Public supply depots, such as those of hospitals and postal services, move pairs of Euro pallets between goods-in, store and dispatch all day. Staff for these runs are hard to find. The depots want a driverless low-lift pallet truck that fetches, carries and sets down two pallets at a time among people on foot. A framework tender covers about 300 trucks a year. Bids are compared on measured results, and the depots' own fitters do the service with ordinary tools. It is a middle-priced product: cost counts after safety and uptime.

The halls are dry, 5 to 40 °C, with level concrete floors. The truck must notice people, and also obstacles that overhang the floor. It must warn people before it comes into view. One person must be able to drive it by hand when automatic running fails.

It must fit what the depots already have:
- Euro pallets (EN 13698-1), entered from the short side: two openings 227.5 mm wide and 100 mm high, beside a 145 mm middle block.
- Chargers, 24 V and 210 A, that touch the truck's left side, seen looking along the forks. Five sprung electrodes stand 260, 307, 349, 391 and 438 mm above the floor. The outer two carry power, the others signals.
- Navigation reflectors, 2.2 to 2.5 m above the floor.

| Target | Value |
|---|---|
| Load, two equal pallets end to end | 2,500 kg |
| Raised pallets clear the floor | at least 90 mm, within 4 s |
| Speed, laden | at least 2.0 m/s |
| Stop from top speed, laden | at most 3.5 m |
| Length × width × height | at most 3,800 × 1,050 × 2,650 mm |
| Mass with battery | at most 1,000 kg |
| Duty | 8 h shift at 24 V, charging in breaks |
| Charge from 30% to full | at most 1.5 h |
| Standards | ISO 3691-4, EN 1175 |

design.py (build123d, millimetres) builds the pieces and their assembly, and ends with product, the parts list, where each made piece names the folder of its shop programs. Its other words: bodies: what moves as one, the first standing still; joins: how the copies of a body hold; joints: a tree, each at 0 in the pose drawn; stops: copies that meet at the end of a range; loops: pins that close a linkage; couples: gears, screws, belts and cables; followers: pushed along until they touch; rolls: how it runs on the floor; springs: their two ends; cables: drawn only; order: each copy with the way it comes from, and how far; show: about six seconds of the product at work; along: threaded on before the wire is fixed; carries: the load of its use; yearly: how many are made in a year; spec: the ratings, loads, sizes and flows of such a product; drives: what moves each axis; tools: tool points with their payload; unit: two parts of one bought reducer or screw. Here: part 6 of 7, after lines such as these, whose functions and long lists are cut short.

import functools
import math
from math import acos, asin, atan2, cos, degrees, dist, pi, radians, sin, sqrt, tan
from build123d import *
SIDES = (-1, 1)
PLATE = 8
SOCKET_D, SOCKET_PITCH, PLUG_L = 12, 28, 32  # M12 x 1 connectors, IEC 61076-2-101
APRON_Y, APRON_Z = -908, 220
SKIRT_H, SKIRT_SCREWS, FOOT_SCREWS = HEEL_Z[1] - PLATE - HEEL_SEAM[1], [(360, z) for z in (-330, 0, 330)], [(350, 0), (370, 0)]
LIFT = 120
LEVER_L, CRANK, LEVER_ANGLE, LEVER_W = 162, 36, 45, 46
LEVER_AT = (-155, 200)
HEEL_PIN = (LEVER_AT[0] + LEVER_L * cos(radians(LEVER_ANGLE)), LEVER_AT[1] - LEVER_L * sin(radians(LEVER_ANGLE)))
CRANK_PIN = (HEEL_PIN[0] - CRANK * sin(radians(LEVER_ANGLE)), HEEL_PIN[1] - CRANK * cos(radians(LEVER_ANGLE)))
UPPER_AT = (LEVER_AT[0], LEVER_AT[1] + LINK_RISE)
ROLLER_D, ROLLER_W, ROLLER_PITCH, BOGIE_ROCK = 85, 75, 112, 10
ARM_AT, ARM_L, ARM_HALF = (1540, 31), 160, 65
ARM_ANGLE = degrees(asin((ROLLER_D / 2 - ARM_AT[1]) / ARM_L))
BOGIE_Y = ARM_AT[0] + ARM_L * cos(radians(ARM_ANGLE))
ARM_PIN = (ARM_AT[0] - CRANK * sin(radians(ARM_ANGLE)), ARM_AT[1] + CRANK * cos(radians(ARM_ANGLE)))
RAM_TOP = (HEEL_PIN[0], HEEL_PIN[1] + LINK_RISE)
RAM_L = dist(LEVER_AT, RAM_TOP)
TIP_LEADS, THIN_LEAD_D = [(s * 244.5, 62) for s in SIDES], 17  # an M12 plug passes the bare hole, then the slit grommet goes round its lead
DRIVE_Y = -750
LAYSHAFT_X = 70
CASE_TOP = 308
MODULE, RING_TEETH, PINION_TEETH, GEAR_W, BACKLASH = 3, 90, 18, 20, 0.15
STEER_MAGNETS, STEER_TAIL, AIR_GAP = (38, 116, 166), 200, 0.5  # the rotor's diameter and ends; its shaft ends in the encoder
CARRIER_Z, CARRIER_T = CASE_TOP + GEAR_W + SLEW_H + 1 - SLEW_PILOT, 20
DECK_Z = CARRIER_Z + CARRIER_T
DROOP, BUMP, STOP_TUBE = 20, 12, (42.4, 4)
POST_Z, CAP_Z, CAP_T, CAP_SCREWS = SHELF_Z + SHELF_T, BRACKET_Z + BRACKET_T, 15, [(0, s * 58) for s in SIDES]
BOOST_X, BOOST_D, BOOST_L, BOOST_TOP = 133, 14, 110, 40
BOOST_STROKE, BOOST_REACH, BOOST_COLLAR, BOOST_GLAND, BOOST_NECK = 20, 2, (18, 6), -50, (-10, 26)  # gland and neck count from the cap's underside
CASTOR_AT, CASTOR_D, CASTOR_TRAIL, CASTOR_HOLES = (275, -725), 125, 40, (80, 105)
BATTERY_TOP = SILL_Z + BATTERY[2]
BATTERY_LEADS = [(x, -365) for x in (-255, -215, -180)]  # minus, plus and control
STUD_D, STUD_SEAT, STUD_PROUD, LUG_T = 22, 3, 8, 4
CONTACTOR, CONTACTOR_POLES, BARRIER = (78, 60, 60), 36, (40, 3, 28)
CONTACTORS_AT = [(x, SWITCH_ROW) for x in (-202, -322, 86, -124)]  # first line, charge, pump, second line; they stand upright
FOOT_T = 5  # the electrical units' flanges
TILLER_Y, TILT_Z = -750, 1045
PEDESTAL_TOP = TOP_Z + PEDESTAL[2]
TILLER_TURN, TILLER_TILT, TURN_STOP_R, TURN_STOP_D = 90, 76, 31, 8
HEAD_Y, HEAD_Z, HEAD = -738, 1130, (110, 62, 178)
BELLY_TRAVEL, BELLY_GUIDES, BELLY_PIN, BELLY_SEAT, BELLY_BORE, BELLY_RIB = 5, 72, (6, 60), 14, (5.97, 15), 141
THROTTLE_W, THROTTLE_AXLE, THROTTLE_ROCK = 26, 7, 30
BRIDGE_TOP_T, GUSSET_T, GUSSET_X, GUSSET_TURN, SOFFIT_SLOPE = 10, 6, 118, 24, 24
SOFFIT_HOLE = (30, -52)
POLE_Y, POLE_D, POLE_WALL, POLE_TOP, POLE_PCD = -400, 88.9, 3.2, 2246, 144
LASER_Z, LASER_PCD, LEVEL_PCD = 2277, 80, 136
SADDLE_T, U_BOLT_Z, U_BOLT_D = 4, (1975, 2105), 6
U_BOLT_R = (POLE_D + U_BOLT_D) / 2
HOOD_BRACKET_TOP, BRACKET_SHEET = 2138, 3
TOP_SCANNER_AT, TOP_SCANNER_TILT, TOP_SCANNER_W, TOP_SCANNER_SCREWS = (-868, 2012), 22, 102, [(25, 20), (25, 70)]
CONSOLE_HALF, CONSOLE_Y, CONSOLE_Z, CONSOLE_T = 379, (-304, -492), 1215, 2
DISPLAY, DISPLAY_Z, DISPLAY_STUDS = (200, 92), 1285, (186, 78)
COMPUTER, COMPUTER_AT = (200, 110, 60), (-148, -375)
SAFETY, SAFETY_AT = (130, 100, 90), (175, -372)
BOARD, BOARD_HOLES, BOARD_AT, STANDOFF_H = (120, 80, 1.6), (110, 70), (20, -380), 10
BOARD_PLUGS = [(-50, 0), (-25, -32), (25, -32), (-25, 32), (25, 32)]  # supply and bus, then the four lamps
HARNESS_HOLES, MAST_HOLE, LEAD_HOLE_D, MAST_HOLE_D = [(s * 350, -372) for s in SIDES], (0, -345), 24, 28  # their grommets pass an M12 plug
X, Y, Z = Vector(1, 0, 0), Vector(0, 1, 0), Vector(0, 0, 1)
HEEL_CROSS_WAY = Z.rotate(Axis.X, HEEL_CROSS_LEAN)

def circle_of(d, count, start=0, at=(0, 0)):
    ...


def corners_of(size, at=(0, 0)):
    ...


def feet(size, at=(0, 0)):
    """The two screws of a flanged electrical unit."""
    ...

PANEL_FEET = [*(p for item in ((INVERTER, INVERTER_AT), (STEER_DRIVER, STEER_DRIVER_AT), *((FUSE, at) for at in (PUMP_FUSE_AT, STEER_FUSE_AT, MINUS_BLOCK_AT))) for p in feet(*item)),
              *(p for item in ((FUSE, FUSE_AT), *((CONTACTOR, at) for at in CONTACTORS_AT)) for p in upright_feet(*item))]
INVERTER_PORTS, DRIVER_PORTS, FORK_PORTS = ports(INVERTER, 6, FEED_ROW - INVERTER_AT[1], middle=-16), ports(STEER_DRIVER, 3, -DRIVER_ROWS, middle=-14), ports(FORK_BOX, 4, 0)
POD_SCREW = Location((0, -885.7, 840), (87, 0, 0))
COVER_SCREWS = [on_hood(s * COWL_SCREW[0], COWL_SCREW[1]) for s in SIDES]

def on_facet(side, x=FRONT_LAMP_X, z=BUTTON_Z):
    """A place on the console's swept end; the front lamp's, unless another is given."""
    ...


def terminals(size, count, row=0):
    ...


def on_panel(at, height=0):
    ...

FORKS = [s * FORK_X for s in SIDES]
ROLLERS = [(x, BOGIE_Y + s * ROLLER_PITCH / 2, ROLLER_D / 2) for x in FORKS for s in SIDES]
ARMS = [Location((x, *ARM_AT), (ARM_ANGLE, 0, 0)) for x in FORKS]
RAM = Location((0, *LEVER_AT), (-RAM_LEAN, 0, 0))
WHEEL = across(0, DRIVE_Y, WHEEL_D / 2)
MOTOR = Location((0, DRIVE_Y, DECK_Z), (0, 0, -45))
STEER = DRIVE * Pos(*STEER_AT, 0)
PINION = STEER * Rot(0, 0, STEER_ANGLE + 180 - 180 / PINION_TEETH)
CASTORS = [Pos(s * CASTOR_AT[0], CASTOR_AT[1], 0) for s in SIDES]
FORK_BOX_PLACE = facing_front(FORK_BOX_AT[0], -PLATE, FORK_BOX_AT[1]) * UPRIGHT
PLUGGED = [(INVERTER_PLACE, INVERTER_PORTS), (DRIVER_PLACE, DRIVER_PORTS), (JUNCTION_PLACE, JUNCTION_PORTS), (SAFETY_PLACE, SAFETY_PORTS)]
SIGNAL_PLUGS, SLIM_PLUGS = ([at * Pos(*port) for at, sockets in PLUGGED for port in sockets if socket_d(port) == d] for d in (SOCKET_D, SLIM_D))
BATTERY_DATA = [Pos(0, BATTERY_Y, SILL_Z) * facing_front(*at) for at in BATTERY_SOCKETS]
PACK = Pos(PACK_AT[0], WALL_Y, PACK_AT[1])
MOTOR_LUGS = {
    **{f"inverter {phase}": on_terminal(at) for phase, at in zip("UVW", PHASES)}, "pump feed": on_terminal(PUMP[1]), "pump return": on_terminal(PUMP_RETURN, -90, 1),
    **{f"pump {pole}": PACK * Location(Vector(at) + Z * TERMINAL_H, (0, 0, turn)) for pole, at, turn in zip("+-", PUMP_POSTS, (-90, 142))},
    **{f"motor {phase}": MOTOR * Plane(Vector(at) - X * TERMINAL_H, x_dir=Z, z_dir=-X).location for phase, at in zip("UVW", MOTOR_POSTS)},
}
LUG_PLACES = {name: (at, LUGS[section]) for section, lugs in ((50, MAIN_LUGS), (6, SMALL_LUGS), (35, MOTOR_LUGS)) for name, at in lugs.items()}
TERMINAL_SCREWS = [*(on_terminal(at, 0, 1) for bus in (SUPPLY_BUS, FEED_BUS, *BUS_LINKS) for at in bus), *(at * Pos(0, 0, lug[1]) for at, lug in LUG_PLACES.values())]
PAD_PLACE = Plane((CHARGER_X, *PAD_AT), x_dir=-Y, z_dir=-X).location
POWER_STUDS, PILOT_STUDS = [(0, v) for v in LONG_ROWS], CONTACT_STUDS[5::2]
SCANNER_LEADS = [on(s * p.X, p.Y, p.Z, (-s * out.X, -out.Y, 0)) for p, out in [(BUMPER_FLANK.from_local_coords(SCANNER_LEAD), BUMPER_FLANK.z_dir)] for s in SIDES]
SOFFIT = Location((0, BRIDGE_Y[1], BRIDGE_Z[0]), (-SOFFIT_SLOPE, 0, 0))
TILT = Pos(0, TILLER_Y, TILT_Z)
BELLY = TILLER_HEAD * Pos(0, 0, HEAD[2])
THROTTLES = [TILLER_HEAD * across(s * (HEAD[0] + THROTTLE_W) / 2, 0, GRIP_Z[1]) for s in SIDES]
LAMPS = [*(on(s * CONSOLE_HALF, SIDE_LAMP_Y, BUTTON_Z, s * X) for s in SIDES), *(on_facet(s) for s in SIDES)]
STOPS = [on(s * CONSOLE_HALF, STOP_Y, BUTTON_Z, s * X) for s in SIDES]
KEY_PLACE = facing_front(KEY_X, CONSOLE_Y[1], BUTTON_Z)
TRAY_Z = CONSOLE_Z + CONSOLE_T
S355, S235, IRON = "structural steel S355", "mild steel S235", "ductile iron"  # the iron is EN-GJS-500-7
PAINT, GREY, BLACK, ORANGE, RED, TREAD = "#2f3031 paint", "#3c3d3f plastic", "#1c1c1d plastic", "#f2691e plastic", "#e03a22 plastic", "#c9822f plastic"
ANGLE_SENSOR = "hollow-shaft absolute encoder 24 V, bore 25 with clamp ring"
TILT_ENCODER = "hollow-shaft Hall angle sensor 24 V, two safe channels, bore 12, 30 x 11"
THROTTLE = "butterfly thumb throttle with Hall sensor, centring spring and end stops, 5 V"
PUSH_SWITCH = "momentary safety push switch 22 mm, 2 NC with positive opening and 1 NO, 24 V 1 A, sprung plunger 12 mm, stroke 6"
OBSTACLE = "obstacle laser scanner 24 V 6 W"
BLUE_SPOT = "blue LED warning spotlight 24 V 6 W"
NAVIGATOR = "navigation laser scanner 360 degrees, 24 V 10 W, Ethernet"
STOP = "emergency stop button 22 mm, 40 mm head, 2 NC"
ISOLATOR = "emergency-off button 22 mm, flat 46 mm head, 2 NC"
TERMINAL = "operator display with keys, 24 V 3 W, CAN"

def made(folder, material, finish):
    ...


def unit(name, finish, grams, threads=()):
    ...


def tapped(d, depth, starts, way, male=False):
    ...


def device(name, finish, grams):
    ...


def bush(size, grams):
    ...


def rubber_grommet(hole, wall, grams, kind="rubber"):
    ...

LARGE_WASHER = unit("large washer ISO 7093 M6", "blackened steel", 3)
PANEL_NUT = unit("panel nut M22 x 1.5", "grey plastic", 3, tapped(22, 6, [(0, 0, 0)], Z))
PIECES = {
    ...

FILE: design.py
    "Pillar washer": unit("large washer ISO 7093 M8", "blackened steel", 6),
    "Flank washer": {"bought": "ISO7089 M8"},
    "Flank sleeve": unit("steel spacer sleeve 8.2 x 12 x 4", "zinc steel", 1.9),
    "Flank nut": {"bought": "ISO7040 M8"},
    "Front cover": made("front_cover", "ABS", ORANGE),
    "Cover tab": made("cover_tab", "PA12", BLACK),
    "Left cover hook": made("left_cover_hook", "PA12", BLACK),
    "Right cover hook": made("right_cover_hook", "PA12", BLACK),
    "Cowl": made("cowl", "ABS", GREY),
    "Cowl bridge": made("cowl_bridge", "PA12", BLACK),
    "Cowl insert": {"bought": "INSERT M5x8"},
    "Cowl front screw": {"bought": "ISO7380 M5x12", "finish": "blackened steel"},
    "Pod screw": {"bought": "ISO7380 M5x12", "finish": "blackened steel"},
    "Pod nut": {"bought": "ISO7040 M5"},
    "Cowl sleeve": unit("steel spacer sleeve 6.2 x 8 x 4", "zinc steel", 0.6),
    "Cowl washer": LARGE_WASHER,
    "Cowl top screw": {"bought": "ISO7380 M6x12", "finish": "blackened steel"},
    "Isolator": device(ISOLATOR, RED, 40),
    "Isolator contacts": unit(ISOLATOR, "grey plastic", 30),
    "Buzzer": device("warning buzzer 24 V 1 W, 22 mm mount", BLACK, 50),
    "Radio puck": device("telematics radio with built-in antenna, 24 V 2 W, CAN, 22 mm mount", "#8b8d90 plastic", 80),
    "Hood nut": PANEL_NUT,
    "Pedestal": made("pedestal", "aluminium 6061-T6", "#3c3d3f paint"),
    "Pedestal screw": {"bought": "ISO4762 M8x25", "finish": "blackened steel"},
    "Column bearing inner": {"bought": "BEARING 6005"},
    "Column bearing outer": {"bought": "BEARING 6005"},
    "Column spacer": made("column_spacer", S235, "steel"),
    "Drag spring": made("drag_spring", "spring steel", "blackened steel"),
    "Drag pad": made("drag_pad", "acetal (POM)", BLACK),
    "Tiller column": made("tiller_column", "steel C45", "blackened steel"),
    "Column circlip": {**unit("shaft circlip DIN 471 25 x 1.2, groove 23.9 x 1.3", "blackened spring steel", 1.8), "material": "spring steel"},
    "Turn stop": {"bought": "ISO2338 8x16"},
    "Tiller encoder": unit(ANGLE_SENSOR, BLACK, 60),
    "Tiller encoder hub": unit(ANGLE_SENSOR, "steel", 40),
    "Tiller encoder screw": {"bought": "ISO4762 M4x10", "finish": "blackened steel"},
    "Knuckle": made("knuckle", "aluminium 6061-T6", "#3c3d3f paint"),
    "Knuckle screw": unit("dog point set screw ISO 4028 M10 x 20", "blackened steel", 9, tapped(10, 15, [(0, 0, 0)], Z, male=True)),
    "Tilt bush": bush("12 x 14 x 12, flange 20", 5),
    "Tilt stop": {"bought": "ISO2338 8x24"},
    "Tiller spring": {**unit("torsion spring, wire 3.5, 51 outside, 5 coils, wound up 40 degrees as fitted", "spring steel", 62), "material": "spring steel"},
    "Tiller arm": made("tiller_arm", "aluminium A356", "#3c3d3f paint"),
    "Tilt pin": made("tilt_pin", "alloy steel 42CrMo4", "steel"),
    "Tilt spacer": unit("steel spacer sleeve 12.2 x 16 x 22", "zinc steel", 14.5),
    "Front head shell": made("front_head_shell", "PC-ABS", GREY),
    "Rear head shell": made("rear_head_shell", "PC-ABS", GREY),
    "Head screw": {"bought": "ISO4762 M5x40", "finish": "blackened steel"},
    "Head sleeve": unit("steel spacer sleeve 5.2 x 7 x 33", "zinc steel", 4.5),
    "Head washer": {"bought": "ISO7089 M5"},
    "Web screw": {"bought": "TAPPING 3.5x9.5", "finish": "blackened steel"},
    "Grip screw": {"bought": "TAPPING 3.5x13", "finish": "blackened steel"},
    "Tilt sensor": unit(TILT_ENCODER, BLACK, 12),
    "Tilt sensor hub": unit(TILT_ENCODER, BLACK, 5),
    "Tilt sensor screw": {"bought": "ISO4762 M4x12", "finish": "blackened steel"},
    "Throttle": unit(THROTTLE, GREY, 38),
    "Throttle axle": unit(THROTTLE, BLACK, 12),
    "Keypad": unit("self-adhesive keypad on its controller board, 15 keys, display, three sensor inputs with 5 V supply, CAN, 24 V", "#d5d7da plastic", 15),
    "Belly switch": device(PUSH_SWITCH, BLACK, 20),
    "Belly plunger": unit(PUSH_SWITCH, BLACK, 5),
    "Belly pin": {"bought": "ISO2338 6x60"},
    "Belly nut": PANEL_NUT,
    "Belly button": made("belly_button", "ABS", RED),
    "Gantry leg": made("gantry_leg", S355, PAINT),
    "Leg bolt": {"bought": "ISO4762 M12x35", "finish": "blackened steel"},
    "Leg nut": {"bought": "ISO4032 M12"},
    "Cross rail": made("cross_rail", S355, PAINT),
    "Bridge top": made("bridge_top", S355, PAINT),
    "Bridge web": made("bridge_web", S355, PAINT),
    "Bridge bottom": made("bridge_bottom", S355, PAINT),
    "Bridge flange": made("bridge_flange", S355, PAINT),
    "Bridge gusset": made("bridge_gusset", S355, PAINT),
    "Bridge soffit": made("bridge_soffit", S355, PAINT),
    "Pole flange": made("pole_flange", S355, PAINT),
    "Pole screw": {"bought": "ISO4762 M10x25"},
    "Pole": made("pole", S235, PAINT),
    "Pole cap": made("pole_cap", S355, PAINT),
    "Levelling nut": {"bought": "ISO4032 M6"},
    "Laser base": made("laser_base", S235, PAINT),
    "Levelling screw": {"bought": "ISO7380 M6x30"},
    "Laser": unit(NAVIGATOR, "#8fa3c8 paint", 700, tapped(5, 9, [(x, y, 0) for x, y in circle_of(LASER_PCD, 3, 30)], Z)),
    "Laser head": unit(NAVIGATOR, "#9c3a3a plastic", 200),
    "Laser screw": {"bought": "ISO4762 M5x12", "finish": "blackened steel"},
    "Saddle": made("saddle", S235, PAINT),
    "Saddle jaw": made("saddle_jaw", S235, PAINT),
    "Pole grommet": rubber_grommet(LEAD_HOLE_D, PLATE + CONSOLE_T, 4),
    "Soffit grommet": rubber_grommet(SOFFIT_HOLE[0], GUSSET_T, 5),
    "Lead grommet": rubber_grommet(THIN_LEAD_D, PLATE, 2, "slit rubber"),
    "Scanner grommet": rubber_grommet(LEAD_HOLE_D, PLATE, 4),
    "Sensor arm": made("sensor_arm", S235, PAINT),
    "Arm brace": made("arm_brace", S235, PAINT),
    "Arm end plate": made("arm_end_plate", S235, PAINT),
    "Arm grommet": rubber_grommet(MAST_HOLE_D, SADDLE_T, 3),
    "Scanner hood": made("scanner_hood", S235, PAINT),
    "Hood grommet": rubber_grommet(LEAD_HOLE_D, BRACKET_SHEET, 2),
    "U bolt": unit("U-bolt M6 for 88.9 tube", "blackened steel", 66, tapped(6, 35, [(s * U_BOLT_R, -75, 0) for s in SIDES], Y, male=True)),
    "U bolt nut": {"bought": "ISO4032 M6"},
    "Top scanner": unit(OBSTACLE, BLACK, 1150, [t for s in SIDES for t in tapped(5, 9, [(s * TOP_SCANNER_W / 2, y, z) for y, z in TOP_SCANNER_SCREWS], -s * X)]),
    "Top scanner cap": unit(OBSTACLE, "#dcdcdc plastic", 50),
    "Top scanner screw": {"bought": "ISO7380 M5x10"},
    "Lamp stay": made("lamp_stay", S235, "zinc steel"),
    "Lamp stay screw": {"bought": "ISO7380 M8x16"},
    "Spotlight": unit(BLUE_SPOT, "#6d6f72 paint", 538),
    "Spotlight lens": unit(BLUE_SPOT, "#30343c plastic", 12),
    "Spotlight bolt": {"bought": "ISO4762 M8x60", "finish": "blackened steel"},
    "Spotlight nut": {"bought": "ISO4032 M8"},
    "Console bar": made("console_bar", S355, PAINT),
    "Bar foot": made("bar_foot", S355, PAINT),
    "Bar pad": made("bar_pad", S355, PAINT),
    "Bar foot screw": {"bought": "ISO4762 M8x16", "finish": "blackened steel"},
    "Console stay": made("console_stay", S355, PAINT),
    "Stay bolt": {"bought": "ISO7380 M10x20", "finish": "blackened steel"},
    "Stay screw": {"bought": "ISO7380 M8x16", "finish": "blackened steel"},
    "Console face": made("console_face", "steel DC01", PAINT),
    "Face screw": {"bought": "ISO7380 M5x10", "finish": "blackened steel"},
    "Face nut": {"bought": "ISO4032 M5"},
    "Console tray": made("console_tray", "steel DC01", PAINT),
    "Harness grommet": rubber_grommet(MAST_HOLE_D, PLATE + CONSOLE_T, 6),
    "Mast grommet": rubber_grommet(MAST_HOLE_D, CONSOLE_T, 3),
    "Console lid": made("console_lid", "steel DC01", PAINT),
    "Console screw": {"bought": "ISO4762 M8x25", "finish": "blackened steel"},
    "Bar pad nut": {"bought": "ISO4032 M8", "finish": "blackened steel"},
    "Console lid nut": {"bought": "CLINCH M5"},
    "Console lid screw": {"bought": "ISO7380 M5x10", "finish": "blackened steel"},
    "Amber lamp": device("amber LED signal lamp 24 V 1 W, 22 mm mount", "#ff7a12 plastic", 30),
    "Stop button": device(STOP, RED, 28),
    "Stop contacts": unit(STOP, "grey plastic", 28),
    "Stop disc": unit("yellow backing disc 60 mm for a stop button, ISO 13850", "#f2cf1d plastic", 3),
    "Key switch": device("key switch 22 mm, off - manual - automatic, 24 V 10 A", BLACK, 40),
    "Key disc": unit("legend disc 56 mm for a 22 mm switch", "#e8e8e4 plastic", 3),
    "Antenna": device("wireless LAN antenna, 22 mm mount", BLACK, 70),
    "Console nut": PANEL_NUT,
    "Display": unit(TERMINAL, "#a9adb5 plastic", 400, tapped(4, 10, [(x, y, 0) for x, y in corners_of(DISPLAY_STUDS)], -Z, male=True)),
    "Display glass": unit(TERMINAL, "#aebf86 plastic", 15),
    "Display nut": {"bought": "ISO4032 M4"},
    "Vehicle computer": unit("vehicle computer 24 V 15 W with DC/DC converter, radio, CAN and Ethernet", "aluminium", 1200, tapped(5, FOOT_T, [(x, y, 0) for x, y in feet(COMPUTER)], Z)),
    "Safety controller": unit("safety controller 24 V 5 W, PL d", "#e3c21c plastic", 500, tapped(5, FOOT_T, [(x, y, 0) for x, y in feet(SAFETY)], Z)),
    "Tray screw": {"bought": "ISO7380 M5x8", "finish": "blackened steel"},
    "Interface board": made("interface_board", "FR4", "green"),
    "Board standoff": {"bought": "STANDOFF M3x10"},
    "Board screw": {"bought": "ISO4762 M3x8", "finish": "blackened steel"},
}


def copies(name, count, batch=0):
    """The names of so many copies; batch 0 is the left side and batch 1 the right."""
    return [f"{name}-{batch * count + i + 1}" for i in range(count)]


def joined(kind, firsts, seconds):
    """Each of the first copies is joined to its share of the second."""
    return [[name, seconds[i * len(seconds) // len(firsts)], kind] for i, name in enumerate(firsts)]


def put(way, travel, *names):
    return {"put": list(names), "from": way, "travel": travel}


def route(moves, *names):
    return {"put": list(names), "path": moves}


def from_sides(travel, names, inside=False):
    """The left half of the copies comes from the left and the right half from the right, or both from the middle."""
    half = len(names) // 2
    return [put((-s if inside else s) * X, travel, *names[k * half:(k + 1) * half]) for k, s in enumerate(SIDES)]


def group(name, *steps):
    return {"group": name, "steps": list(steps)}


def hinge(name, base, at, axis=X, moves=None, **more):
    return {"name": name, "type": "hinge", "on": base, "moves": moves or name, "at": at, "axis": axis, **more}


def stroke(height):
    """How far the ram is out when the forks are raised by that height."""
    lever = asin((HEEL_PIN[1] + height - LEVER_AT[1]) / LEVER_L)
    return round(dist(LEVER_AT, (LEVER_AT[0] + LEVER_L * cos(lever), RAM_TOP[1] + height)) - RAM_L, 1)


def swing(height):
    """How far the wheel arms have swung down at that height."""
    return round(ARM_ANGLE + degrees(asin((height - ROLLER_D / 2 + ARM_AT[1]) / ARM_L)), 1)


def raise_to(*heights):
    return [{"move": {"lift": stroke(h), "left bogie": swing(h), "right bogie": swing(h)}, "seconds": 0.3, "steady": True} for h in heights]


HANDS = ("left", "right")
BOOST_RANGE = [-BOOST_REACH, BOOST_STROKE - BOOST_REACH]
MOTOR_LUG_COPIES, TERMINAL_COPIES = copies("Motor lug", len(MOTOR_LUGS)), copies("Terminal screw", len(TERMINAL_SCREWS))  # the last five are the pump's two and the traction motor's three
BODIES = {
    "frame": [],
    "forks": ["Heel wall-1", "Heel cap-1", *copies("Apron cheek", 2), "Heel apron-1", *copies("Apron screw", 4),
              *copies("Heel rib", 6), *copies("Heel post", 4), *copies("Lead grommet", 2), *copies("Fork", 2), *copies("Fork stiffener", 4), *copies("Fork nose", 2), *copies("Pivot block", 4), *copies("Tip sensor", 2), "Pallet sensor-1", *copies("Sensor nut", 3),
              *copies("Heel skirt", 2), *copies("Heel foot", 2), *copies("Skirt nut", 10), *copies("Skirt screw", 10), *copies("Lead conduit", 2), *copies("Heel spacer", 8),
              "Fork box-1", *copies("Fork box screw", 2), *copies("Fork plug", 4), "P-clip band-2", "P-clip liner-2", "Clip washer-2", "Clip screw-2",
              *copies("Heel pin", 4), *copies("Heel cross pin", 4), "Frame pin-6", "Frame cross pin-6", *copies("Arm shaft", 2), *copies("Shaft cross pin", 2)],
    "ram": ["Ram barrel-1"],
    "ram rod": ["Ram rod-1"],
    "carrier": ["Drive carrier-1", *copies("Guide sleeve", 2), *copies("Guide bush", 4), "Slewing outer-1", *copies("Outer ring screw", 6), "Traction stator-1", *copies("Motor screw", 4), "Brake body-1",
                *copies("Brake screw", 3), "Travel encoder-1", *copies("Encoder screw", 2), "Steering motor-1", *copies("Steering screw", 4), "Tooth sensor-1", "Reference sensor-1", "Sensor nut-6", "Sensor nut-7",
                *MOTOR_LUG_COPIES[-3:], *TERMINAL_COPIES[-3:]],
    "turret": ["Gear case-1", "Ring gear-1", "Ring dowel-1", "Slewing inner-1", *copies("Inner ring screw", 6)],
    "drive wheel": ["Gear output-1", "Drive rim-1", "Drive tyre-1", *copies("Wheel bolt", 5)],
    "layshaft": ["Gear layshaft-1"],
    "rotor": ["Traction rotor-1", "Gear input-1", "Motor key-1", "Brake key-1", "Brake disc-1", "Travel encoder hub-1"],
    "pinion": ["Steering shaft-1", "Steering pinion-1", "Pinion key-1", "Pinion washer-1", "Pinion screw-1"],
    "steering rotor": ["Steering rotor-1"],
    "tiller column": ["Tiller column-1", *copies("Column bearing inner", 2), "Column spacer-1", "Column circlip-1", "Turn stop-1", "Tiller encoder hub-1", "Knuckle-1", "Knuckle screw-1", *copies("Tilt bush", 2), "Tilt stop-1", "Tiller spring-1",
                      "Tilt spacer-1", "Tilt sensor-1", *copies("Tilt sensor screw", 2)],
    "tiller arm": ["Tiller arm-1", "Tilt pin-1", "Tilt sensor hub-1", "Front head shell-1", "Rear head shell-1", *copies("Head sleeve", 2), *copies("Head washer", 2), *copies("Head screw", 2),
                   *copies("Web screw", 2), *copies("Grip screw", 4), *copies("Throttle axle", 2), "Keypad-1", "Belly switch-1", "Belly nut-1"],
    "belly button": ["Belly button-1", "Belly plunger-1", *copies("Belly pin", 2)],
}
JOINTS = [
    {"name": "suspension", "type": "slide", "on": "frame", "moves": "carrier", "at": (0, DRIVE_Y, CARRIER_Z), "axis": Z, "range": [-DROOP, BUMP], "holds_by": "load"},  # the floor holds it against its springs
    hinge("steer", "carrier", (0, DRIVE_Y, CASE_TOP + GEAR_W), Z, "turret", range=[-90, 90]),  # the driver sets these limits; the gears turn right round
    hinge("traction", "turret", WHEEL.position, X, "drive wheel"),
    hinge("layshaft", "turret", (LAYSHAFT_X, DRIVE_Y, 230), Z),
    hinge("rotor", "turret", (0, DRIVE_Y, CASE_TOP), Z),
    hinge("pinion", "carrier", STEER.position + Z * DECK_Z, Z),
    hinge("steering rotor", "carrier", STEER.position + Z * (DECK_Z + STEER_MAGNETS[1]), Z),
    hinge("ram", "frame", (0, *LEVER_AT)),
    {"name": "lift", "type": "slide", "on": "ram", "moves": "ram rod", "at": (0, *RAM_TOP), "axis": Plane(RAM).z_dir, "range": [0, stroke(LIFT)]},
    hinge("tiller turn", "frame", (0, TILLER_Y, PEDESTAL_TOP), Z, "tiller column", range=[-TILLER_TURN, TILLER_TURN], holds_by=["Drag pad-1", "Tiller column-1"]),
    hinge("tiller tilt", "tiller column", TILT.position, X, "tiller arm", range=[0, TILLER_TILT]),
    {"name": "belly button", "type": "slide", "on": "tiller arm", "moves": "belly button", "at": BELLY.position, "axis": -Z, "range": [0, BELLY_TRAVEL], "holds_by": ["Belly switch-1", "Belly plunger-1"]},  # by the switch's spring
    *(hinge(f"{hand} lever", "frame", (x, *LEVER_AT)) for hand, x in zip(HANDS, FORKS)),
    hinge("heel", "left lever", (FORKS[0], *HEEL_PIN), X, "forks"),
]
LOOPS = [{"between": ["ram rod", "forks"], "at": (0, *RAM_TOP), "axis": X}, {"between": ["right lever", "forks"], "at": (FORKS[1], *HEEL_PIN), "axis": X}]
WHEELS = [["traction", "Drive tyre-1"]]
for k, (hand, fork) in enumerate(zip(HANDS, FORKS)):
    BODIES |= {
        f"{hand} lever": [f"Lift lever-{k + 1}", *copies("Lever bush", 4, k), *copies("Crank bush", 2, k)],
        f"{hand} link": [f"Upper link-{k + 1}", *copies("Link bush", 4, k)],
        f"{hand} rod": [f"Push rod-{k + 1}", *copies("Heel cheek", 2, k), *copies("Tip cheek", 2, k), f"Crank pin-{k + 1}", f"Arm pin-{k + 1}", *copies("Rod cross pin", 2, k)],
        f"{hand} arm": [f"Wheel arm-{k + 1}", *copies("Arm bush", 2, k), *copies("Lug bush", 2, k), f"Hub bush-{k + 1}", f"Bogie shaft-{k + 1}", f"Bogie cross pin-{k + 1}"],
        f"{hand} bogie": [*copies("Bogie plate", 2, k), *copies("Bogie bush", 2, k), *copies("Bogie shim", 2, k), *copies("Roller axle", 2, k), *copies("Axle screw", 4, k), *copies("Axle shim", 4, k), *copies("Roller bearing inner", 4, k)],
        f"{hand} castor": [f"Castor fork-{k + 1}"],
        f"{hand} castor wheel": [f"Castor wheel-{k + 1}"],
        f"{hand} boost": [f"Boost plunger-{k + 1}"],
        f"{hand} throttle": [f"Throttle-{k + 1}"],
    }
    JOINTS += [
        hinge(f"{hand} link", "frame", (fork, *UPPER_AT)),
        hinge(f"{hand} rod", f"{hand} lever", (fork, *CRANK_PIN)),
        hinge(f"{hand} arm", "forks", (fork, *ARM_AT)),
        hinge(f"{hand} bogie", f"{hand} arm", (fork, BOGIE_Y, ROLLER_D / 2), range=[-BOGIE_ROCK, swing(LIFT) + BOGIE_ROCK], holds_by="load"),  # it rocks freely, and the floor levels it
        hinge(f"{hand} castor", "frame", CASTORS[k].position + Z * 140, Z),
        hinge(f"{hand} castor wheel", f"{hand} castor", CASTORS[k].position + (0, CASTOR_TRAIL, CASTOR_D / 2)),
        {"name": f"{hand} boost", "type": "slide", "on": "frame", "moves": f"{hand} boost", "at": (SIDES[k] * BOOST_X, DRIVE_Y, CAP_Z - BOOST_L), "axis": Z, "range": BOOST_RANGE},
        hinge(f"{hand} throttle", "tiller arm", THROTTLES[k].position, range=[-THROTTLE_ROCK, THROTTLE_ROCK], holds_by=[f"Throttle axle-{k + 1}", f"Throttle-{k + 1}"]),
    ]
    LOOPS += [{"between": [f"{hand} link", "forks"], "at": (fork, *RAM_TOP), "axis": X}, {"between": [f"{hand} rod", f"{hand} arm"], "at": (fork, *ARM_PIN), "axis": X}]
    WHEELS.append([f"{hand} castor wheel", f"Castor wheel-{k + 1}"])
for k, centre in enumerate(ROLLERS):
    BODIES[f"roller {k + 1}"] = [f"Load roller-{k + 1}", *copies("Roller bearing outer", 2, k)]
    JOINTS.append(hinge(f"roller {k + 1}", f"{HANDS[k // 2]} bogie", centre))
    WHEELS.append([f"roller {k + 1}", f"Load roller-{k + 1}"])

CORNERS, GUARDS = ["Left bumper corner-1", "Right bumper corner-1"], ["Left scanner guard-1", "Right scanner guard-1"]
JOINS = [
    # MAG fillet and butt welds
    *joined("weld", [*copies("Post plate", 2), *copies("Frame rib", 5), "Sensor rib-1", "Battery floor-1", "Ledge-1"], ["Rear bulkhead-1"]),
    *joined("weld", [*copies("Pillar plate", 2), *copies("Castor shelf", 2), *copies("Spring bracket", 2), *copies("Bracket web", 2), "Battery floor-1", "Top plate-1"], ["Front bulkhead-1"]),
    *joined("weld", [*copies("Post plate", 2), *copies("Pillar plate", 2)], ["Battery floor-1"]),
    *joined("weld", copies("Post plate", 2), ["Ledge-1"]),
    *joined("weld", copies("Sill bar", 2), copies("Post plate", 2)),
    *(j for names in (copies("Castor shelf", 2), copies("Sill bar", 2), CORNERS, ["Nut block-1", "Nut block-3"]) for j in joined("weld", names, copies("Pillar plate", 2))),
    *(j for names in (copies("Castor shelf", 2), copies("Horn cheek", 2), ["Nut block-2", "Nut block-4"]) for j in joined("weld", names, CORNERS)),
    *joined("weld", ["Front skirt-1", "Step-1", "Apron-1"], ["Bumper beam-1"]),
    *(j for names in (copies("Castor shelf", 2), copies("Spring bracket", 2)) for j in joined("weld", names, copies("Bracket web", 2))),
    *joined("weld", copies("Stop tube", 2), copies("Spring cap", 2)),
    *joined("weld", copies("Apron cheek", 2), ["Heel cap-1"]),
    *joined("weld", copies("Lead conduit", 2), ["Pivot block-1", "Pivot block-4"]),
    *(j for names in (copies("Guard roof", 2), copies("Guard side rib", 4), copies("Guard front rib", 4)) for j in joined("weld", names, GUARDS)),
    *joined("weld", ["Heel cap-1", *copies("Heel rib", 6), *copies("Heel post", 4), *copies("Fork", 2), *copies("Fork stiffener", 4)], ["Heel wall-1"]),
    *(j for names in (copies("Fork stiffener", 4), copies("Fork nose", 2), copies("Pivot block", 4)) for j in joined("weld", names, copies("Fork", 2))),
    *(j for names in (copies("Heel cheek", 4), copies("Tip cheek", 4)) for j in joined("weld", names, copies("Push rod", 2))),
    *joined("weld", copies("Guide sleeve", 2), ["Drive carrier-1"]),
    ["Charger cap-1", "Charger carrier-1", "weld"],
    *joined("solder", copies("Power stud", 2), copies("Power contact", 2)),  # silver solder
    *([name, leg, "weld"] for name in ("Cross rail-1", "Bridge top-1", "Bridge web-1", "Bridge bottom-1") for leg in copies("Gantry leg", 2)),
    *joined("weld", ["Bridge web-1", *copies("Bridge gusset", 2)], ["Bridge top-1"]),
    *joined("weld", ["Bridge bottom-1", *copies("Bridge gusset", 2), *copies("Bridge flange", 2)], ["Bridge web-1"]),
    *(j for names in (copies("Gantry leg", 2), copies("Bridge gusset", 2)) for j in joined("weld", copies("Bridge flange", 2), names)),
    *joined("weld", copies("Bridge gusset", 2), ["Bridge soffit-1"]),
    *joined("weld", ["Pole flange-1", "Pole cap-1"], ["Pole-1"]),
    *joined("weld", ["Saddle-1", "Arm brace-1", "Arm end plate-1"], ["Sensor arm-1"]),
    *joined("weld", ["Arm brace-1", *copies("Saddle jaw", 4)], ["Saddle-1"]),
    ["Scanner hood-1", "Arm end plate-1", "weld"], ["Console face-1", "Console tray-1", "weld"],
    *(j for names in (copies("Bar foot", 2), copies("Bar pad", 2)) for j in joined("weld", names, copies("Console bar", 2))),
    # Bushes, bearings and pins. Bushes, dowels and spring pins are oversize as sold, and drawn as fitted
    *(j for names in (copies("Lever bush", 8), copies("Crank bush", 4)) for j in joined("press", names, copies("Lift lever", 2))),
    *(j for names in (copies("Arm bush", 4), copies("Lug bush", 4), copies("Hub bush", 2)) for j in joined("press", names, copies("Wheel arm", 2))),
    *joined("press", copies("Link bush", 8), copies("Upper link", 2)),
    *joined("press", copies("Bogie bush", 4), copies("Bogie plate", 4)),
    *joined("press", copies("Guide bush", 4), copies("Guide sleeve", 2)),
    *joined("press", copies("Roller bearing outer", 8), copies("Load roller", 4)),
    *joined("press", copies("Frame cross pin", 6), copies("Frame pin", 6)),
    *joined("press", copies("Heel cross pin", 4), copies("Heel pin", 4)),
    *joined("press", copies("Bogie cross pin", 2), copies("Bogie shaft", 2)),
    *joined("press", copies("Shaft cross pin", 2), copies("Arm shaft", 2)),
    *joined("press", copies("Rod cross pin", 4), ["Crank pin-1", "Arm pin-1", "Crank pin-2", "Arm pin-2"]),
    *joined("press", copies("Column bearing outer", 2), ["Pedestal-1"]),
    *joined("press", [*copies("Tilt bush", 2), "Tilt stop-1"], ["Knuckle-1"]),
    ["Ring dowel-1", "Gear case-1", "press"], ["Turn stop-1", "Tiller column-1", "press"], ["Tilt pin-1", "Tiller arm-1", "press"], ["Tilt pin-1", "Tilt sensor hub-1", "press"],
    ["Travel encoder hub-1", "Traction rotor-1", "clamp"], ["Tiller encoder hub-1", "Tiller column-1", "clamp"],
    *joined("press", copies("Skirt nut", 10), [f"Heel {name}-{n}" for n in (1, 2) for name, screws in (("skirt", SKIRT_SCREWS), ("foot", FOOT_SCREWS)) for _ in screws]),
    *joined("press", copies("Console lid nut", 2), ["Console lid-1"]), *joined("press", copies("Board standoff", 4), ["Console tray-1"]),  # all three are self-clinching
    *joined("glue", [*copies("Cover tab", 2), "Left cover hook-1", "Right cover hook-1"], ["Front cover-1"]),  # methacrylate adhesive
    *joined("glue", copies("Cowl bridge", 2), ["Cowl-1"]), *joined("press", copies("Cowl insert", 2), copies("Cowl bridge", 2)),  # the inserts are pressed in hot
    ["Keypad-1", "Front head shell-1", "glue"],  # by its own adhesive back
    ["Belly button-1", "Belly plunger-1", "glue"], *joined("press", copies("Belly pin", 2), ["Belly button-1"]),
    ["Column circlip-1", "Tiller column-1", "snap"],
    # Screws that clamp only metal get medium threadlocker; those at plastics and at electrical joints get none
]


def roller_steps(k):
    inner, outer = copies("Roller bearing inner", 2, k), copies("Roller bearing outer", 2, k)
    return group(f"roller {k + 1}", {"put": [f"Load roller-{k + 1}"]}, put(-X, 40, inner[0], outer[0]), put(X, 100, f"Roller axle-{k + 1}"), put(X, 40, inner[1], outer[1]),
                 *from_sides(20, copies("Axle shim", 2, k)))


def linkage_steps(k):
    """Lever, rod, wheel arm and bogie of one side are pinned together and go up into their fork."""
    hand, n = HANDS[k], k + 1
    return [
        group(f"{hand} linkage",
              {"put": [f"Push rod-{n}"]}, *from_sides(30, copies("Heel cheek", 2, k)), *from_sides(30, copies("Tip cheek", 2, k)),
              group(f"{hand} arm", {"put": [f"Wheel arm-{n}"]}, put(X, 90, f"Hub bush-{n}"), *from_sides(40, copies("Arm bush", 2, k)), *from_sides(40, copies("Lug bush", 2, k)),
                    group(f"{hand} bogie", {"put": [f"Bogie plate-{2 * n - 1}"]},
                          *(step for i in (2 * k, 2 * k + 1) for step in (roller_steps(i), put(X, 60, f"@roller {i + 1}"))),
                          put(X, 30, f"Bogie plate-{2 * n}"), *(step for i in (2 * k, 2 * k + 1) for step in from_sides(40, copies("Axle screw", 2, i))), *from_sides(30, copies("Bogie bush", 2, k))),
                    put(-Z, 120, f"@{hand} bogie"), put(-Z, 60, *copies("Bogie shim", 2, k)), put(-X, 140, f"Bogie shaft-{n}"), put(-Plane(ARMS[k]).z_dir, 50, f"Bogie cross pin-{n}")),
              put(Y, 120, f"@{hand} arm"), put(-X, 140, f"Arm pin-{n}"), put(Z, 50, f"Rod cross pin-{2 * n}"),
              group(f"{hand} lever", {"put": [f"Lift lever-{n}"]}, put(-X, 30, *copies("Lever bush", 4, k)[::2]), put(X, 30, *copies("Lever bush", 4, k)[1::2]), *from_sides(30, copies("Crank bush", 2, k))),
              put(Z, 80, f"@{hand} lever"), put(-X, 90, f"Crank pin-{n}"), put(-Z, 50, f"Rod cross pin-{2 * n - 1}")),
        put(-Z, 260, f"@{hand} linkage"), put(SIDES[k] * X, 200, f"Arm shaft-{n}"), put(-Z, 70, f"Shaft cross pin-{n}"),
        put(Z - Y / 2, 160, *copies("Heel spacer", 2, k)), put(SIDES[k] * X, 280, f"Heel pin-{n}"), put(HEEL_CROSS_WAY, 110, f"Heel cross pin-{n}"),
        group(f"{hand} link", {"put": [f"Upper link-{n}"]}, put(-X, 30, *copies("Link bush", 4, k)[::2]), put(X, 30, *copies("Link bush", 4, k)[1::2])),
        put(-Y, 120, f"@{hand} link"), put(-Y, 120, *copies("Heel spacer", 2, k + 2)), put(SIDES[k] * X, 280, f"Heel pin-{n + 2}"), route([Z * 60, -Y * 200], f"Heel cross pin-{n + 2}"),
    ]


def cap_steps(k):
    """The cap is laid on the slack spring and screwed down onto its bracket."""
    n = k + 1
    return [group(f"{HANDS[k]} cap", {"put": [f"Spring cap-{n}"]}, put(-Z, 20, f"Stop tube-{n}"),
                  group(f"{HANDS[k]} booster", {"put": [f"Boost barrel-{n}", f"Boost plunger-{n}"]}, put(Z, 60, f"Boost nut-{n + 2}")), put(-Z, 50, f"@{HANDS[k]} booster"), put(Z, 40, f"Boost nut-{n}")),
            route([Z * 145, -Y * 400], f"@{HANDS[k]} cap"), route([Z * 140, -Y * 400], *copies("Spring cap screw", 2, k))]


def skirt_steps(k):
    nuts = copies("Skirt nut", 5, k)
    return [step for name, own in (("skirt", nuts[:3]), ("foot", nuts[3:]))
            for step in (group(f"{HANDS[k]} {name}", {"put": [f"Heel {name}-{k + 1}"]}, put(-Y, 150, *own)), put(SIDES[k] * X, 70, f"@{HANDS[k]} {name}"))]


def scanner_steps(k):
    return [put(-Plane(SCANNER_LEADS[k]).z_dir, 20, f"Scanner grommet-{k + 1}"),
            group(f"{HANDS[k]} scanner", {"put": [GUARDS[k]]}, put(Z, 30, f"Guard roof-{k + 1}"), put(SIDES[k] * X, 90, *copies("Guard side rib", 2, k)), put(-Y, 90, *copies("Guard front rib", 2, k)),
                  put(-Z, 120, f"Corner scanner-{k + 1}", f"Scanner display-{k + 1}"), put(Z, 30, *copies("Scanner screw", 2, k))),
            put(SIDES[k] * X - Y, 150, f"@{HANDS[k]} scanner"), put(SIDES[k] * X, 30, *copies("Guard side screw", 2, k)), put(-Y, 30, *copies("Guard front screw", 2, k))]

ORDER = [
    # the drive frame is welded
    {"put": ["Rear bulkhead-1"]}, *(put(Y, 60, rib) for rib in (*copies("Frame rib", 5), "Sensor rib-1")), put(-Y, 40, "Battery floor-1"), put(Z, 40, "Ledge-1"),
    *from_sides(40, copies("Post plate", 2)), put(-Y, 40, "Front bulkhead-1"), put(-Y, 40, *copies("Castor shelf", 2), *copies("Spring bracket", 2)), put(-Y, 400, *copies("Bracket web", 2)), *from_sides(40, copies("Pillar plate", 2)),
    put(Z, 40, "Top plate-1"), put(-Y, 200, *CORNERS), put(Z, 250, *copies("Horn cheek", 2)), put(-Z, 70, *copies("Nut block", 4), *copies("Sill bar", 2)),
    *(route([Y * 20, -Z * 120], name) for name in ("Earth strap-1", "Strap washer-1", "Strap screw-1")),
    # electrics and hydraulics on the front bulkhead
    group("panel", {"put": ["Electrical panel-1"]}, put(-Y, 40, "Traction inverter-1", "Steering driver-1", "Main fuse-1", "Pump fuse-1", "Steering fuse-1", "Minus block-1", *copies("Contactor", 4)), put(-Y, 90, *copies("Unit screw", len(PANEL_FEET)))),
    put(-Y, 400, "@panel"), put(-Y, 300, *copies("Panel screw", 4)), put(-Y, 400, "Junction box-1", "Safety module-1"), put(-Y, 400, *copies("Junction screw", 4)),
    route([Y * 40, Z * 500], *copies("Grommet", 8)), route([-Y * 60, Z * 200], "Grommet-9"), put(-Z, 150, "Grommet-10"),
    put(-Y, 300, "Supply busbar-1", *copies("Link busbar", 2), "Feed busbar-1", "Minus busbar-1"),
    put(-Y, 300, *copies("Main lug", 4), *copies("Small lug", 4), *MOTOR_LUG_COPIES[:-5]), put(-Y, 300, *TERMINAL_COPIES[:-5]),
    group("fan", {"put": ["Fan bracket-1"]}, put(-X, 30, "Fan-1"), put(-X, 40, *copies("Fan screw", 4))),
    route([-Y * 5, Z * 20, -Y * 400], "@fan"), put(-Y, 400, *copies("Fan bracket screw", 2)),
    group("pack", {"put": ["Power pack-1"]}, put(-Y, 40, "Boost valve-1")), route([-Y * 40, Z * 160, -Y * 400], "@pack"), route([Y * 60, Z * 500], *copies("Pack screw", 2)),
    *(route([Z * 40, -Y * 400], *names[-5:-3]) for names in (MOTOR_LUG_COPIES, TERMINAL_COPIES)), put(-Y, 400, *copies("Signal plug", len(SIGNAL_PLUGS))),
    put(-Z, 200, *copies("Castor plate", 2), *copies("Castor fork", 2), *copies("Castor wheel", 2)), put(-Z, 200, *copies("Castor screw", 8)),
    # the drive unit
    group("drive",
          {"put": ["Drive carrier-1"]}, put(Z, 180, *copies("Guide sleeve", 2)), put(-Z, 40, *copies("Guide bush", 4)[::2]), put(Z, 40, *copies("Guide bush", 4)[1::2]),
          group("turret", {"put": ["Gear case-1", "Gear output-1", "Gear layshaft-1", "Gear input-1"]}, put(-X, 150, "Drive rim-1", "Drive tyre-1"), put(-X, 100, *copies("Wheel bolt", 5)),
                put(Z, 60, "Ring dowel-1"), put(Z, 60, "Ring gear-1"), put(Z, 60, "Slewing inner-1", "Slewing outer-1"), put(Z, 80, *copies("Inner ring screw", 6))),
          put(-Z, 80, "@turret"), put(Z, 60, *copies("Outer ring screw", 6)), put(Z, 80, "Tooth sensor-1", "Reference sensor-1"), put(Z, 80, "Sensor nut-6", "Sensor nut-7"),
          group("steering", {"put": ["Steering motor-1", "Steering rotor-1", "Steering shaft-1"]}, put(Plane(PINION).x_dir, 60, "Pinion key-1"), put(-Z, 40, "Steering pinion-1"), put(-Z, 20, "Pinion washer-1"), put(-Z, 30, "Pinion screw-1")),
          put(Z, 120, "@steering"), put(Z, 240, *copies("Steering screw", 4)),
          group("motor", {"put": ["Traction stator-1", "Traction rotor-1"]}, put(X, 120, "Motor key-1", "Brake key-1"), put(Z, 100, "Brake body-1", "Brake disc-1"), put(Z, 90, *copies("Brake screw", 3)),
                put(Z, 40, "Travel encoder-1", "Travel encoder hub-1"), put(Z, 40, *copies("Encoder screw", 2)), *(put(-Plane(MOTOR).x_dir, 40, *names[-3:]) for names in (MOTOR_LUG_COPIES, TERMINAL_COPIES))),
          put(Z, 300, "@motor"), put(Z, 350, *copies("Motor screw", 4))),
    put(-Y, 500, "@drive"), put(Z, 720, *copies("Guide post", 2)), put(-Z, 200, *copies("Post washer", 2)), put(-Z, 200, *copies("Post screw", 2)),
    put(Z, 520, *copies("Drive spring", 2)), *cap_steps(0), *cap_steps(1), route([-Y * 10, Z * 18, -Y * 400], *copies("Tiller plug", len(SLIM_PLUGS))),
    # the fork frame and its linkage
    group("forks",
          {"put": ["Heel wall-1"]}, *(put(-Y, 100, rib) for rib in copies("Heel rib", 6)), put(-Y, 100, *copies("Heel post", 4)), put(Z, 30, "Heel cap-1"), put(-Y, 80, *copies("Apron cheek", 2)),
          put(Y, 30, *copies("Fork", 2)), put(-Z, 100, *copies("Pivot block", 4)),
          put(Y, 720, *copies("Lead conduit", 2)), put(-Z, 100, *copies("Fork stiffener", 4)), put(Y, 30, *copies("Fork nose", 2)), put(Y, 80, *copies("Tip sensor", 2), "Pallet sensor-1"),
          route([-Y * 60, -Z * 80], "Sensor nut-1", "Sensor nut-2"), put(-Y, 100, "Sensor nut-3", *copies("Lead grommet", 2), "Fork box-1", "P-clip band-2", "P-clip liner-2"), put(-Y, 100, "Clip washer-2"),
          put(-Y, 100, *copies("Fork box screw", 2), "Clip screw-2", *copies("Fork plug", 4)),
          put(-Y, 200, "Ram barrel-1", "Ram rod-1"), put(-X, 450, "Frame pin-6"), route([Z * 60, -Y * 200], "Frame cross pin-6"), *linkage_steps(0), *linkage_steps(1),
          *skirt_steps(0), *skirt_steps(1), put(Y, 30, *copies("Skirt screw", 10))),
    put(Y, 150, "P-clip band-1", "P-clip liner-1"), put(Y, 150, "Clip washer-1"), put(Y, 150, "Clip screw-1"), route([X * 40, Y * 100], *copies("Lift sensor", 2)), route([X * 60, Y * 100], "Sensor nut-4", "Sensor nut-5"),
    put(Y, 250, "@forks"), put(-X, 450, "Frame pin-5"), *from_sides(300, ["Frame pin-1", "Frame pin-3", "Frame pin-2", "Frame pin-4"]),
    put(-Z, 250, "Frame cross pin-1", "Frame cross pin-2", "Frame cross pin-5"), put(Z, 200, "Frame cross pin-3", "Frame cross pin-4"),
    # the battery bay
    group("charger",
          {"put": ["Charger carrier-1"]}, put(Z, 20, "Charger cap-1"), put(-X, 20, "Contact ramp-1"), put(X, 100, *copies("Ramp screw", 2)),
          group("contacts", {"put": ["Contact pad-1"]},
                *(step for n in (1, 2) for step in (group(f"pole {n}", {"put": [f"Power contact-{n}"]}, put(X, 20, f"Power stud-{n}")), put(-X, 60, f"@pole {n}"))),
                put(-X, 20, *copies("Pilot contact", 3)), put(X, 30, *copies("Contact sleeve", 10)), put(X, 20, *copies("Contact lug", 3), *copies("Contact washer", 7)), put(X, 40, *copies("Contact screw", 10)),
                *(put(X, 40, *copies(name, 2)) for name in ("Power lug", "Lug washer", "Lug screw"))),
          put(-X, 70, "@contacts"), put(-X, 40, *copies("Pad sleeve", 4)), put(-X, 20, *copies("Pad washer", 4)), put(-X, 40, *copies("Pad screw", 4)), put(X, 100, *copies("Pad nut", 4))),
    put(-X, 100, "@charger"), route([Y * 60, Z * 700], *copies("Charger screw", 3)),
    route([Y * 20, Z * 200], "Battery plug-1"), route([Y * 100, Z * 200], *copies("Plug screw", 2)),
    # the battery is hoisted into the open bay and drawn back under the ledge; it is charged in the truck
    route([Z * 6, -Y * 45, Z * 800], "Battery-1"), route([-Y * 5, Z * 5, -Y * 40, X * 850], "Battery stop-1"), put(Z, 800, *copies("Battery stop washer", 3)), put(Z, 800, *copies("Battery stop screw", 3)),
    route([Z * 8, -Y * 6, X * 600], *copies("Battery clamp", 2)), *(route([-Y * 60, Z * 200], *copies(name, 4)) for name in ("Clamp washer", "Clamp screw")), route([-Y * 30, X * 60, Z * 600], *copies("Battery data plug", 3)),
    # gantry and console
    group("gantry",
          {"put": ["Bridge top-1"]}, put(-Z, 30, "Bridge web-1"), put(-Z, 130, *copies("Bridge gusset", 2)), put(-Z, 30, "Bridge bottom-1"), put(-Y, 260, *copies("Bridge flange", 2)), put(-Y - Z, 120, "Bridge soffit-1"),
          put(-X, 30, "Gantry leg-1"), put(X, 30, "Cross rail-1"), put(X, 30, "Gantry leg-2"), put(-Plane(SOFFIT).z_dir, 20, "Soffit grommet-1")),
    put(Z, 320, "@gantry"), *from_sides(50, copies("Leg bolt", 4)), *(route([-s * X * 30, Z * 250], *copies("Leg nut", 2, k)) for k, s in enumerate(SIDES)),
    put(Z, 130, "Heel apron-1"), put(Z, 40, *copies("Apron screw", 4)),
    put(Z, 100, "Lift cover-1"), put(Z, 100, *copies("Lift cover washer", 2)), put(Z, 100, *copies("Lift cover screw", 2)), put(Z, 100, "Battery lid-1"), put(Y, 300, *copies("Battery lid screw", 2)),
    *(step for k, hand in enumerate(HANDS) for step in (group(f"{hand} bar", {"put": [f"Console bar-{k + 1}"]}, put(-Z, 20, f"Bar foot-{k + 1}"), put(Z, 20, f"Bar pad-{k + 1}")),
                                                        route([Z * 100, -Y * 400], f"@{hand} bar"))),
    put(Z, 100, *copies("Bar foot screw", 4)), route([Z * 80, -Y * 500], *copies("Console stay", 2)), *from_sides(40, copies("Stay bolt", 2)),
    *(route([-s * X * 20, -Y * 400], f"Stay screw-{k + 1}") for k, s in enumerate(SIDES)),
    group("console",
          {"put": ["Console tray-1"]}, put(-Y, 220, "Console face-1"), put(-Z, 20, *copies("Board standoff", 4)), put(-Y, 60, "Display-1", "Display glass-1"), route([Y * 40, Z * 200], *copies("Display nut", 4)),
          *(step for n, out in enumerate((Plane(on_facet(s)).z_dir for s in SIDES), 1) for step in (put(out, 20, f"Face screw-{n}"), route([out * -15, Z * 200], f"Face nut-{n}"))),
          *from_sides(40, copies("Stop disc", 2)), *from_sides(40, copies("Stop button", 2)), *(put(Plane(at).z_dir, 40, lamp) for at, lamp in zip(LAMPS, copies("Amber lamp", 4))), put(-Y, 40, "Key disc-1"), put(-Y, 40, "Key switch-1"),
          *(route([Plane(at).z_dir * -25, Z * 200], nut) for at, nut in zip((*LAMPS, *STOPS, KEY_PLACE), copies("Console nut", 8))),
          *(route([-s * X * 10, Z * 200], f"Stop contacts-{k + 1}") for k, s in enumerate(SIDES)),
          put(Z, 200, "Vehicle computer-1", "Safety controller-1", "Interface board-1"), put(-Z, 20, *copies("Tray screw", 4)), put(Z, 200, *copies("Board screw", 4))),
    route([Z * 10, -Y * 400], "@console"), put(Z, 200, *copies("Console screw", 4), *copies("Harness grommet", 2)), put(-Z, 100, *copies("Bar pad nut", 4)),
    group("console lid", {"put": ["Console lid-1"]}, *from_sides(20, copies("Console lid nut", 2), True), put(Z, 60, "Antenna-1", "Mast grommet-1"), put(-Z, 50, "Console nut-8")),
    route([Z * 40, -Y * 300], "@console lid"), *from_sides(30, copies("Console lid screw", 2)),
    # pole and sensor arm
    group("pole",
          {"put": ["Pole-1"]}, put(-Z, 20, "Pole flange-1"), put(Z, 20, "Pole cap-1"),
          group("laser", {"put": ["Laser base-1"]}, put(Z, 20, "Laser-1", "Laser head-1"), put(-Z, 20, *copies("Laser screw", 3)), put(Z, 150, *copies("Levelling screw", 3)),
                *(put(-Z, 30, *copies("Levelling nut", 3, k)) for k in (0, 1))),
          put(Z, 30, "@laser")),  # the three screws are turned in by turns until the laser is level, then locked by their nuts
    put(Z, 40, "@pole"), put(Z, 40, *copies("Pole screw", 4)),
    group("sensor arm",
          {"put": ["Saddle-1"]}, put(Y, 40, *copies("Saddle jaw", 4)), put(-Y, 20, "Sensor arm-1"), put(-Y - Z, 60, "Arm brace-1"), put(-Y, 20, "Arm end plate-1"), put(Z, 130, "Scanner hood-1"), put(Y, 40, "Pole grommet-1"), put(-Y, 100, "Arm grommet-1"),
          put(Z, 20, "Lamp stay-1", "Hood grommet-1"), put(Z, 80, "Lamp stay screw-1"), put(-Z, 130, "Spotlight nut-1"), put(Z, 60, "Spotlight-1", "Spotlight lens-1"), put(-X, 80, "Spotlight bolt-1"), put(X, 40, "Spotlight nut-2"),
          put(-Y - Z, 160, "Top scanner-1", "Top scanner cap-1"), *from_sides(20, copies("Top scanner screw", 4))),
    put(-Y, 60, "@sensor arm"), put(Y, 140, *copies("U bolt", 2)), put(-Y, 40, *copies("U bolt nut", 4)),
    # bumper, scanners and covers
    group("bumper", {"put": ["Bumper beam-1"]}, put(Y, 20, "Front skirt-1"), put(Y, 20, "Apron-1"), put(-Y, 70, "Step-1")),
    put(-Y, 100, "@bumper"), put(-Y, 30, *copies("Beam screw", 4)), *scanner_steps(0), *scanner_steps(1),
    put(-Z, 60, "Left toe plate-1", "Right toe plate-1"), put(-Z, 60, *copies("Toe screw", 4)),
    group("pedestal",
          {"put": ["Pedestal-1"]}, put(-Z, 30, "Column bearing inner-1", "Column bearing outer-1"), put(Z, 100, "Column spacer-1"), put(Z, 30, "Column bearing inner-2", "Column bearing outer-2"),
          put(Z, 40, *copies("Drag spring", 2)), put(Z, 20, *copies("Drag pad", 2)),
          group("column", {"put": ["Tiller column-1"]}, put(Z, 60, "Turn stop-1")), put(Z, 150, "@column"), put(-Z, 40, "Column circlip-1")),
    put(Z, 60, "@pedestal"), route([-Z * 40, -Y * 250], *copies("Pedestal screw", 2)), route([-Z * 40, -Y * 250], "Tiller encoder-1", "Tiller encoder hub-1"), route([-Z * 40, -Y * 250], *copies("Tiller encoder screw", 2)),
    put(Z, 40, "Isolator-1", "Buzzer-1"), *(route([-Z * 16, -Y * 350], f"Hood nut-{n}") for n in (1, 2)), route([-Z * 7, -Y * 300], "Isolator contacts-1"),
    *(step for k, (s, hand) in enumerate(zip(SIDES, HANDS)) for step in (group(f"{hand} flank", {"put": [f"{hand.capitalize()} flank-1"]}, put(s * X, 20, *copies("Flank sleeve", 3, k))),
                                                                         route([Z * 25, -s * X * 2, Z * 120, -Y * 400], f"@{hand} flank"))),
    *from_sides(40, copies("Pillar washer", 6)), *from_sides(40, copies("Flank screw", 6)),
    *(route([-s * X * 18, -Y * 35, -s * X * 90, -Y * 110, -s * X * 40, -Y * 300], *copies(name, 3, k)) for k, s in enumerate(SIDES) for name in ("Flank washer", "Flank nut")),
    group("cowl", {"put": ["Cowl-1"]}, put(Y, 300, *copies("Cowl bridge", 2)), *(put(Plane(at).z_dir, 30, name) for at, name in zip(COVER_SCREWS, copies("Cowl insert", 2))),
          put(Z, 40, "Radio puck-1"), put(-Z, 40, "Hood nut-3"), put(Plane(POD_SCREW).z_dir, 30, "Pod screw-1"), route([Plane(POD_SCREW).z_dir * -8.5, -Z * 220], "Pod nut-1")),
    route([Z * 190, -Y * 500], "@cowl"), put(Z, 30, *copies("Cowl sleeve", 2)), put(Z, 30, *copies("Cowl washer", 2)), put(Z, 30, *copies("Cowl top screw", 2)),
    # the front cover is hooked on the apron and tilted shut; for service it leaves by its own two screws
    group("front cover", {"put": ["Front cover-1"]}, put(Y, 100, *copies("Cover tab", 2), "Left cover hook-1", "Right cover hook-1")),
    {**route([Z * 20, -Y * 200], "@front cover"), "turn": {"at": (0, APRON_Y - 2, APRON_Z), "axis": X, "angle": 7}},
    *(put(Plane(at).z_dir, 30, name) for at, name in zip(COVER_SCREWS, copies("Cowl front screw", 2))),
    # the tiller
    group("tiller",
          {"put": ["Rear head shell-1"]}, group("belly switch", {"put": ["Belly switch-1", "Belly plunger-1"]}, put(-Z, 30, "Belly nut-1")), put(-Y, 40, "@belly switch"),
          *(put(-Y, 60, f"Throttle-{n}", f"Throttle axle-{n}") for n in (1, 2)),
          put(-Y, 60, "Front head shell-1"), put(-Y, 40, *copies("Web screw", 2)), put(Y, 50, *copies("Grip screw", 4)), put(-Y, 20, "Keypad-1"),
          group("belly button", {"put": ["Belly button-1"]}, put(-Z, 30, *copies("Belly pin", 2))), put(Z, 80, "@belly button"),
          put(-Z, 100, "Tiller arm-1"), *(put(Y, 80, *copies(name, 2)) for name in ("Head sleeve", "Head washer", "Head screw")),
          group("knuckle", {"put": ["Knuckle-1"]}, *from_sides(50, copies("Tilt bush", 2)), put(Y, 30, "Tilt stop-1"), put(X, 50, "Tiller spring-1", "Tilt spacer-1"),
                put(-X, 30, "Tilt sensor-1", "Tilt sensor hub-1"), put(-X, 30, *copies("Tilt sensor screw", 2))),
          put(-Z, 130, "@knuckle"), put(-X, 150, "Tilt pin-1")),
    put(Z, 40, "@tiller"), put(Y, 50, "Knuckle screw-1"),
]


def cable(d, finish, *way, body="frame"):
    """Straight runs between the corners, each rounded to BEND diameters. A body's name among the corners holds for those after it."""
    spots = []
    for item in way:
        if isinstance(item, str):
            body = item
        else:
            spots.append((body, Vector(item)))
    runs = [(b - a).normalized() for (_, a), (_, b) in zip(spots, spots[1:])]
    through = [[*spots[0], runs[0]]]
    for (name, at), before, after in zip(spots[1:], runs, runs[1:]):
        reach = max(d / 2, BEND * d * tan(radians(before.get_angle(after)) / 2))
        through += [[name, at - before * reach, before], [name, at + after * reach, after]]
    return {"d": d, "finish": finish, "through": [*through, [*spots[-1], runs[-1]]]}


def run(start, *moves):
    """The corners of a run: each move is a corner, a body's name, or the coordinates that change."""
    corners, at = [start], Vector(start)
    for move in moves:
        if not isinstance(move, str):
            at = move = Vector(*(move.get(axis, v) for axis, v in zip("xyz", at))) if isinstance(move, dict) else Vector(move)
        corners.append(move)
    return corners


def lead(d, finish, start, *moves, body="frame"):
    return cable(d, finish, *run(start, *moves), body=body)


def onto(pin, **level):
    """The last corner before a terminal, and the terminal."""
    return run(pin, level)[::-1]


def from_lug(name, straight=0):
    """The mouth of a lug's barrel, or the place so far beyond it."""
    at, (_, _, barrel, reach) = LUG_PLACES[name]
    return (at * Pos(reach + straight, 0, barrel / 2 + 1)).position


def out_of(name, straight):
    return from_lug(name), from_lug(name, straight)


def into(name, straight):
    return out_of(name, straight)[::-1]


def plugs(place, sockets):
    return [(place * Pos(x, y, z + PLUG_L)).position for x, y, z in sockets]


def via(hole, y):
    return Vector(hole[0], y, hole[1])


def on_pack(at, length):
    return PACK.position + at - Y * length


to = dict
BEND, MAIN_D, MOTOR_LEAD_D = 3.3, 13, 11  # 50 and 35 mm2
PLUS, MINUS, SIGNAL, PHASE, SAFE = "red rubber", "black rubber", "grey rubber", "#e06a10 rubber", "#e3c21c rubber"
COIL = {name: (on_panel(at, 24) * Pos(18, CONTACTOR[0] / 2 - 13, 0)).position for name, at in zip(("line 1", "charge", "pump", "line 2"), CONTACTORS_AT)}
ON_INVERTER, ON_DRIVER, ON_JUNCTION, ON_SAFETY, ON_FORKS = (dict(zip(names, plugs(*item))) for item, names in zip([*PLUGGED, (FORK_BOX_PLACE, FORK_PORTS)], (
    ("fan", "battery", "boost", "pump", "encoder", "bus"),
    ("inverter", "junction", "encoder"),
    ("console", "driver", "lift up", "forks", "lift down", "buzzer", "puck", "tiller turn", "tiller head", "pressure"),
    ("valve", "right scanner", "left scanner", "console", "tooth", "brake", "line 1", "line 2", "reference", "encoder", "isolator", "tilt", "belly"),
    ("trunk", "right tip", "pallet", "left tip"))))
COMPUTER_PINS, SAFETY_PINS = ([Vector(*at, TRAY_Z + 8) + pin for pin in terminals(size, count)] for size, at, count in ((COMPUTER, COMPUTER_AT, 6), (SAFETY, SAFETY_AT, 4)))
PLUGS = [Vector(BOARD_AT[0] + x, BOARD_AT[1] + y, CONSOLE_Z + STANDOFF_H + BOARD[2]) for x, y in BOARD_PLUGS]
POWER_LUGS = [(PAD_PLACE * Pos(x + 38, y, -STUD_PROUD - 8)).position for x, y in POWER_STUDS]
PILOT_LUGS = [(PAD_PLACE * Pos(x, y, -7.7)).position for x, y in PILOT_STUDS]
BMS_PILOT, BMS_COIL, BMS_CAN = ((at * Pos(0, 0, PLUG_L)).position for at in BATTERY_DATA)
BATTERY_MINUS, BATTERY_PLUS, BATTERY_CONTROL = ((x, y, BATTERY_TOP + 14) for x, y in BATTERY_LEADS)
KEY_BACK = (KEY_PLACE * Pos(0, 0, -21)).position


def up_the_bar(x):
    """From the battery bay along a console bar, tied to its holes, and into the console."""
    return to(x=x), to(z=830), to(y=-240, z=880), to(z=1045), to(y=HARNESS_HOLES[0][1], z=1170)


def up_the_tiller(x):
    """Through the column, past the tilt pin and into the head's spine."""
    return to(x=x), to(z=1023), to(y=TILLER_Y - 9, z=1039), to(z=1056), "tiller arm", to(y=HEAD_Y, z=1116)


def up_the_pole(d, pin, z, x, *rest):
    return lead(d, MINUS, pin, to(z=z), (x, MAST_HOLE[1], z), to(z=1490), to(y=POLE_Y, z=1535), *rest)
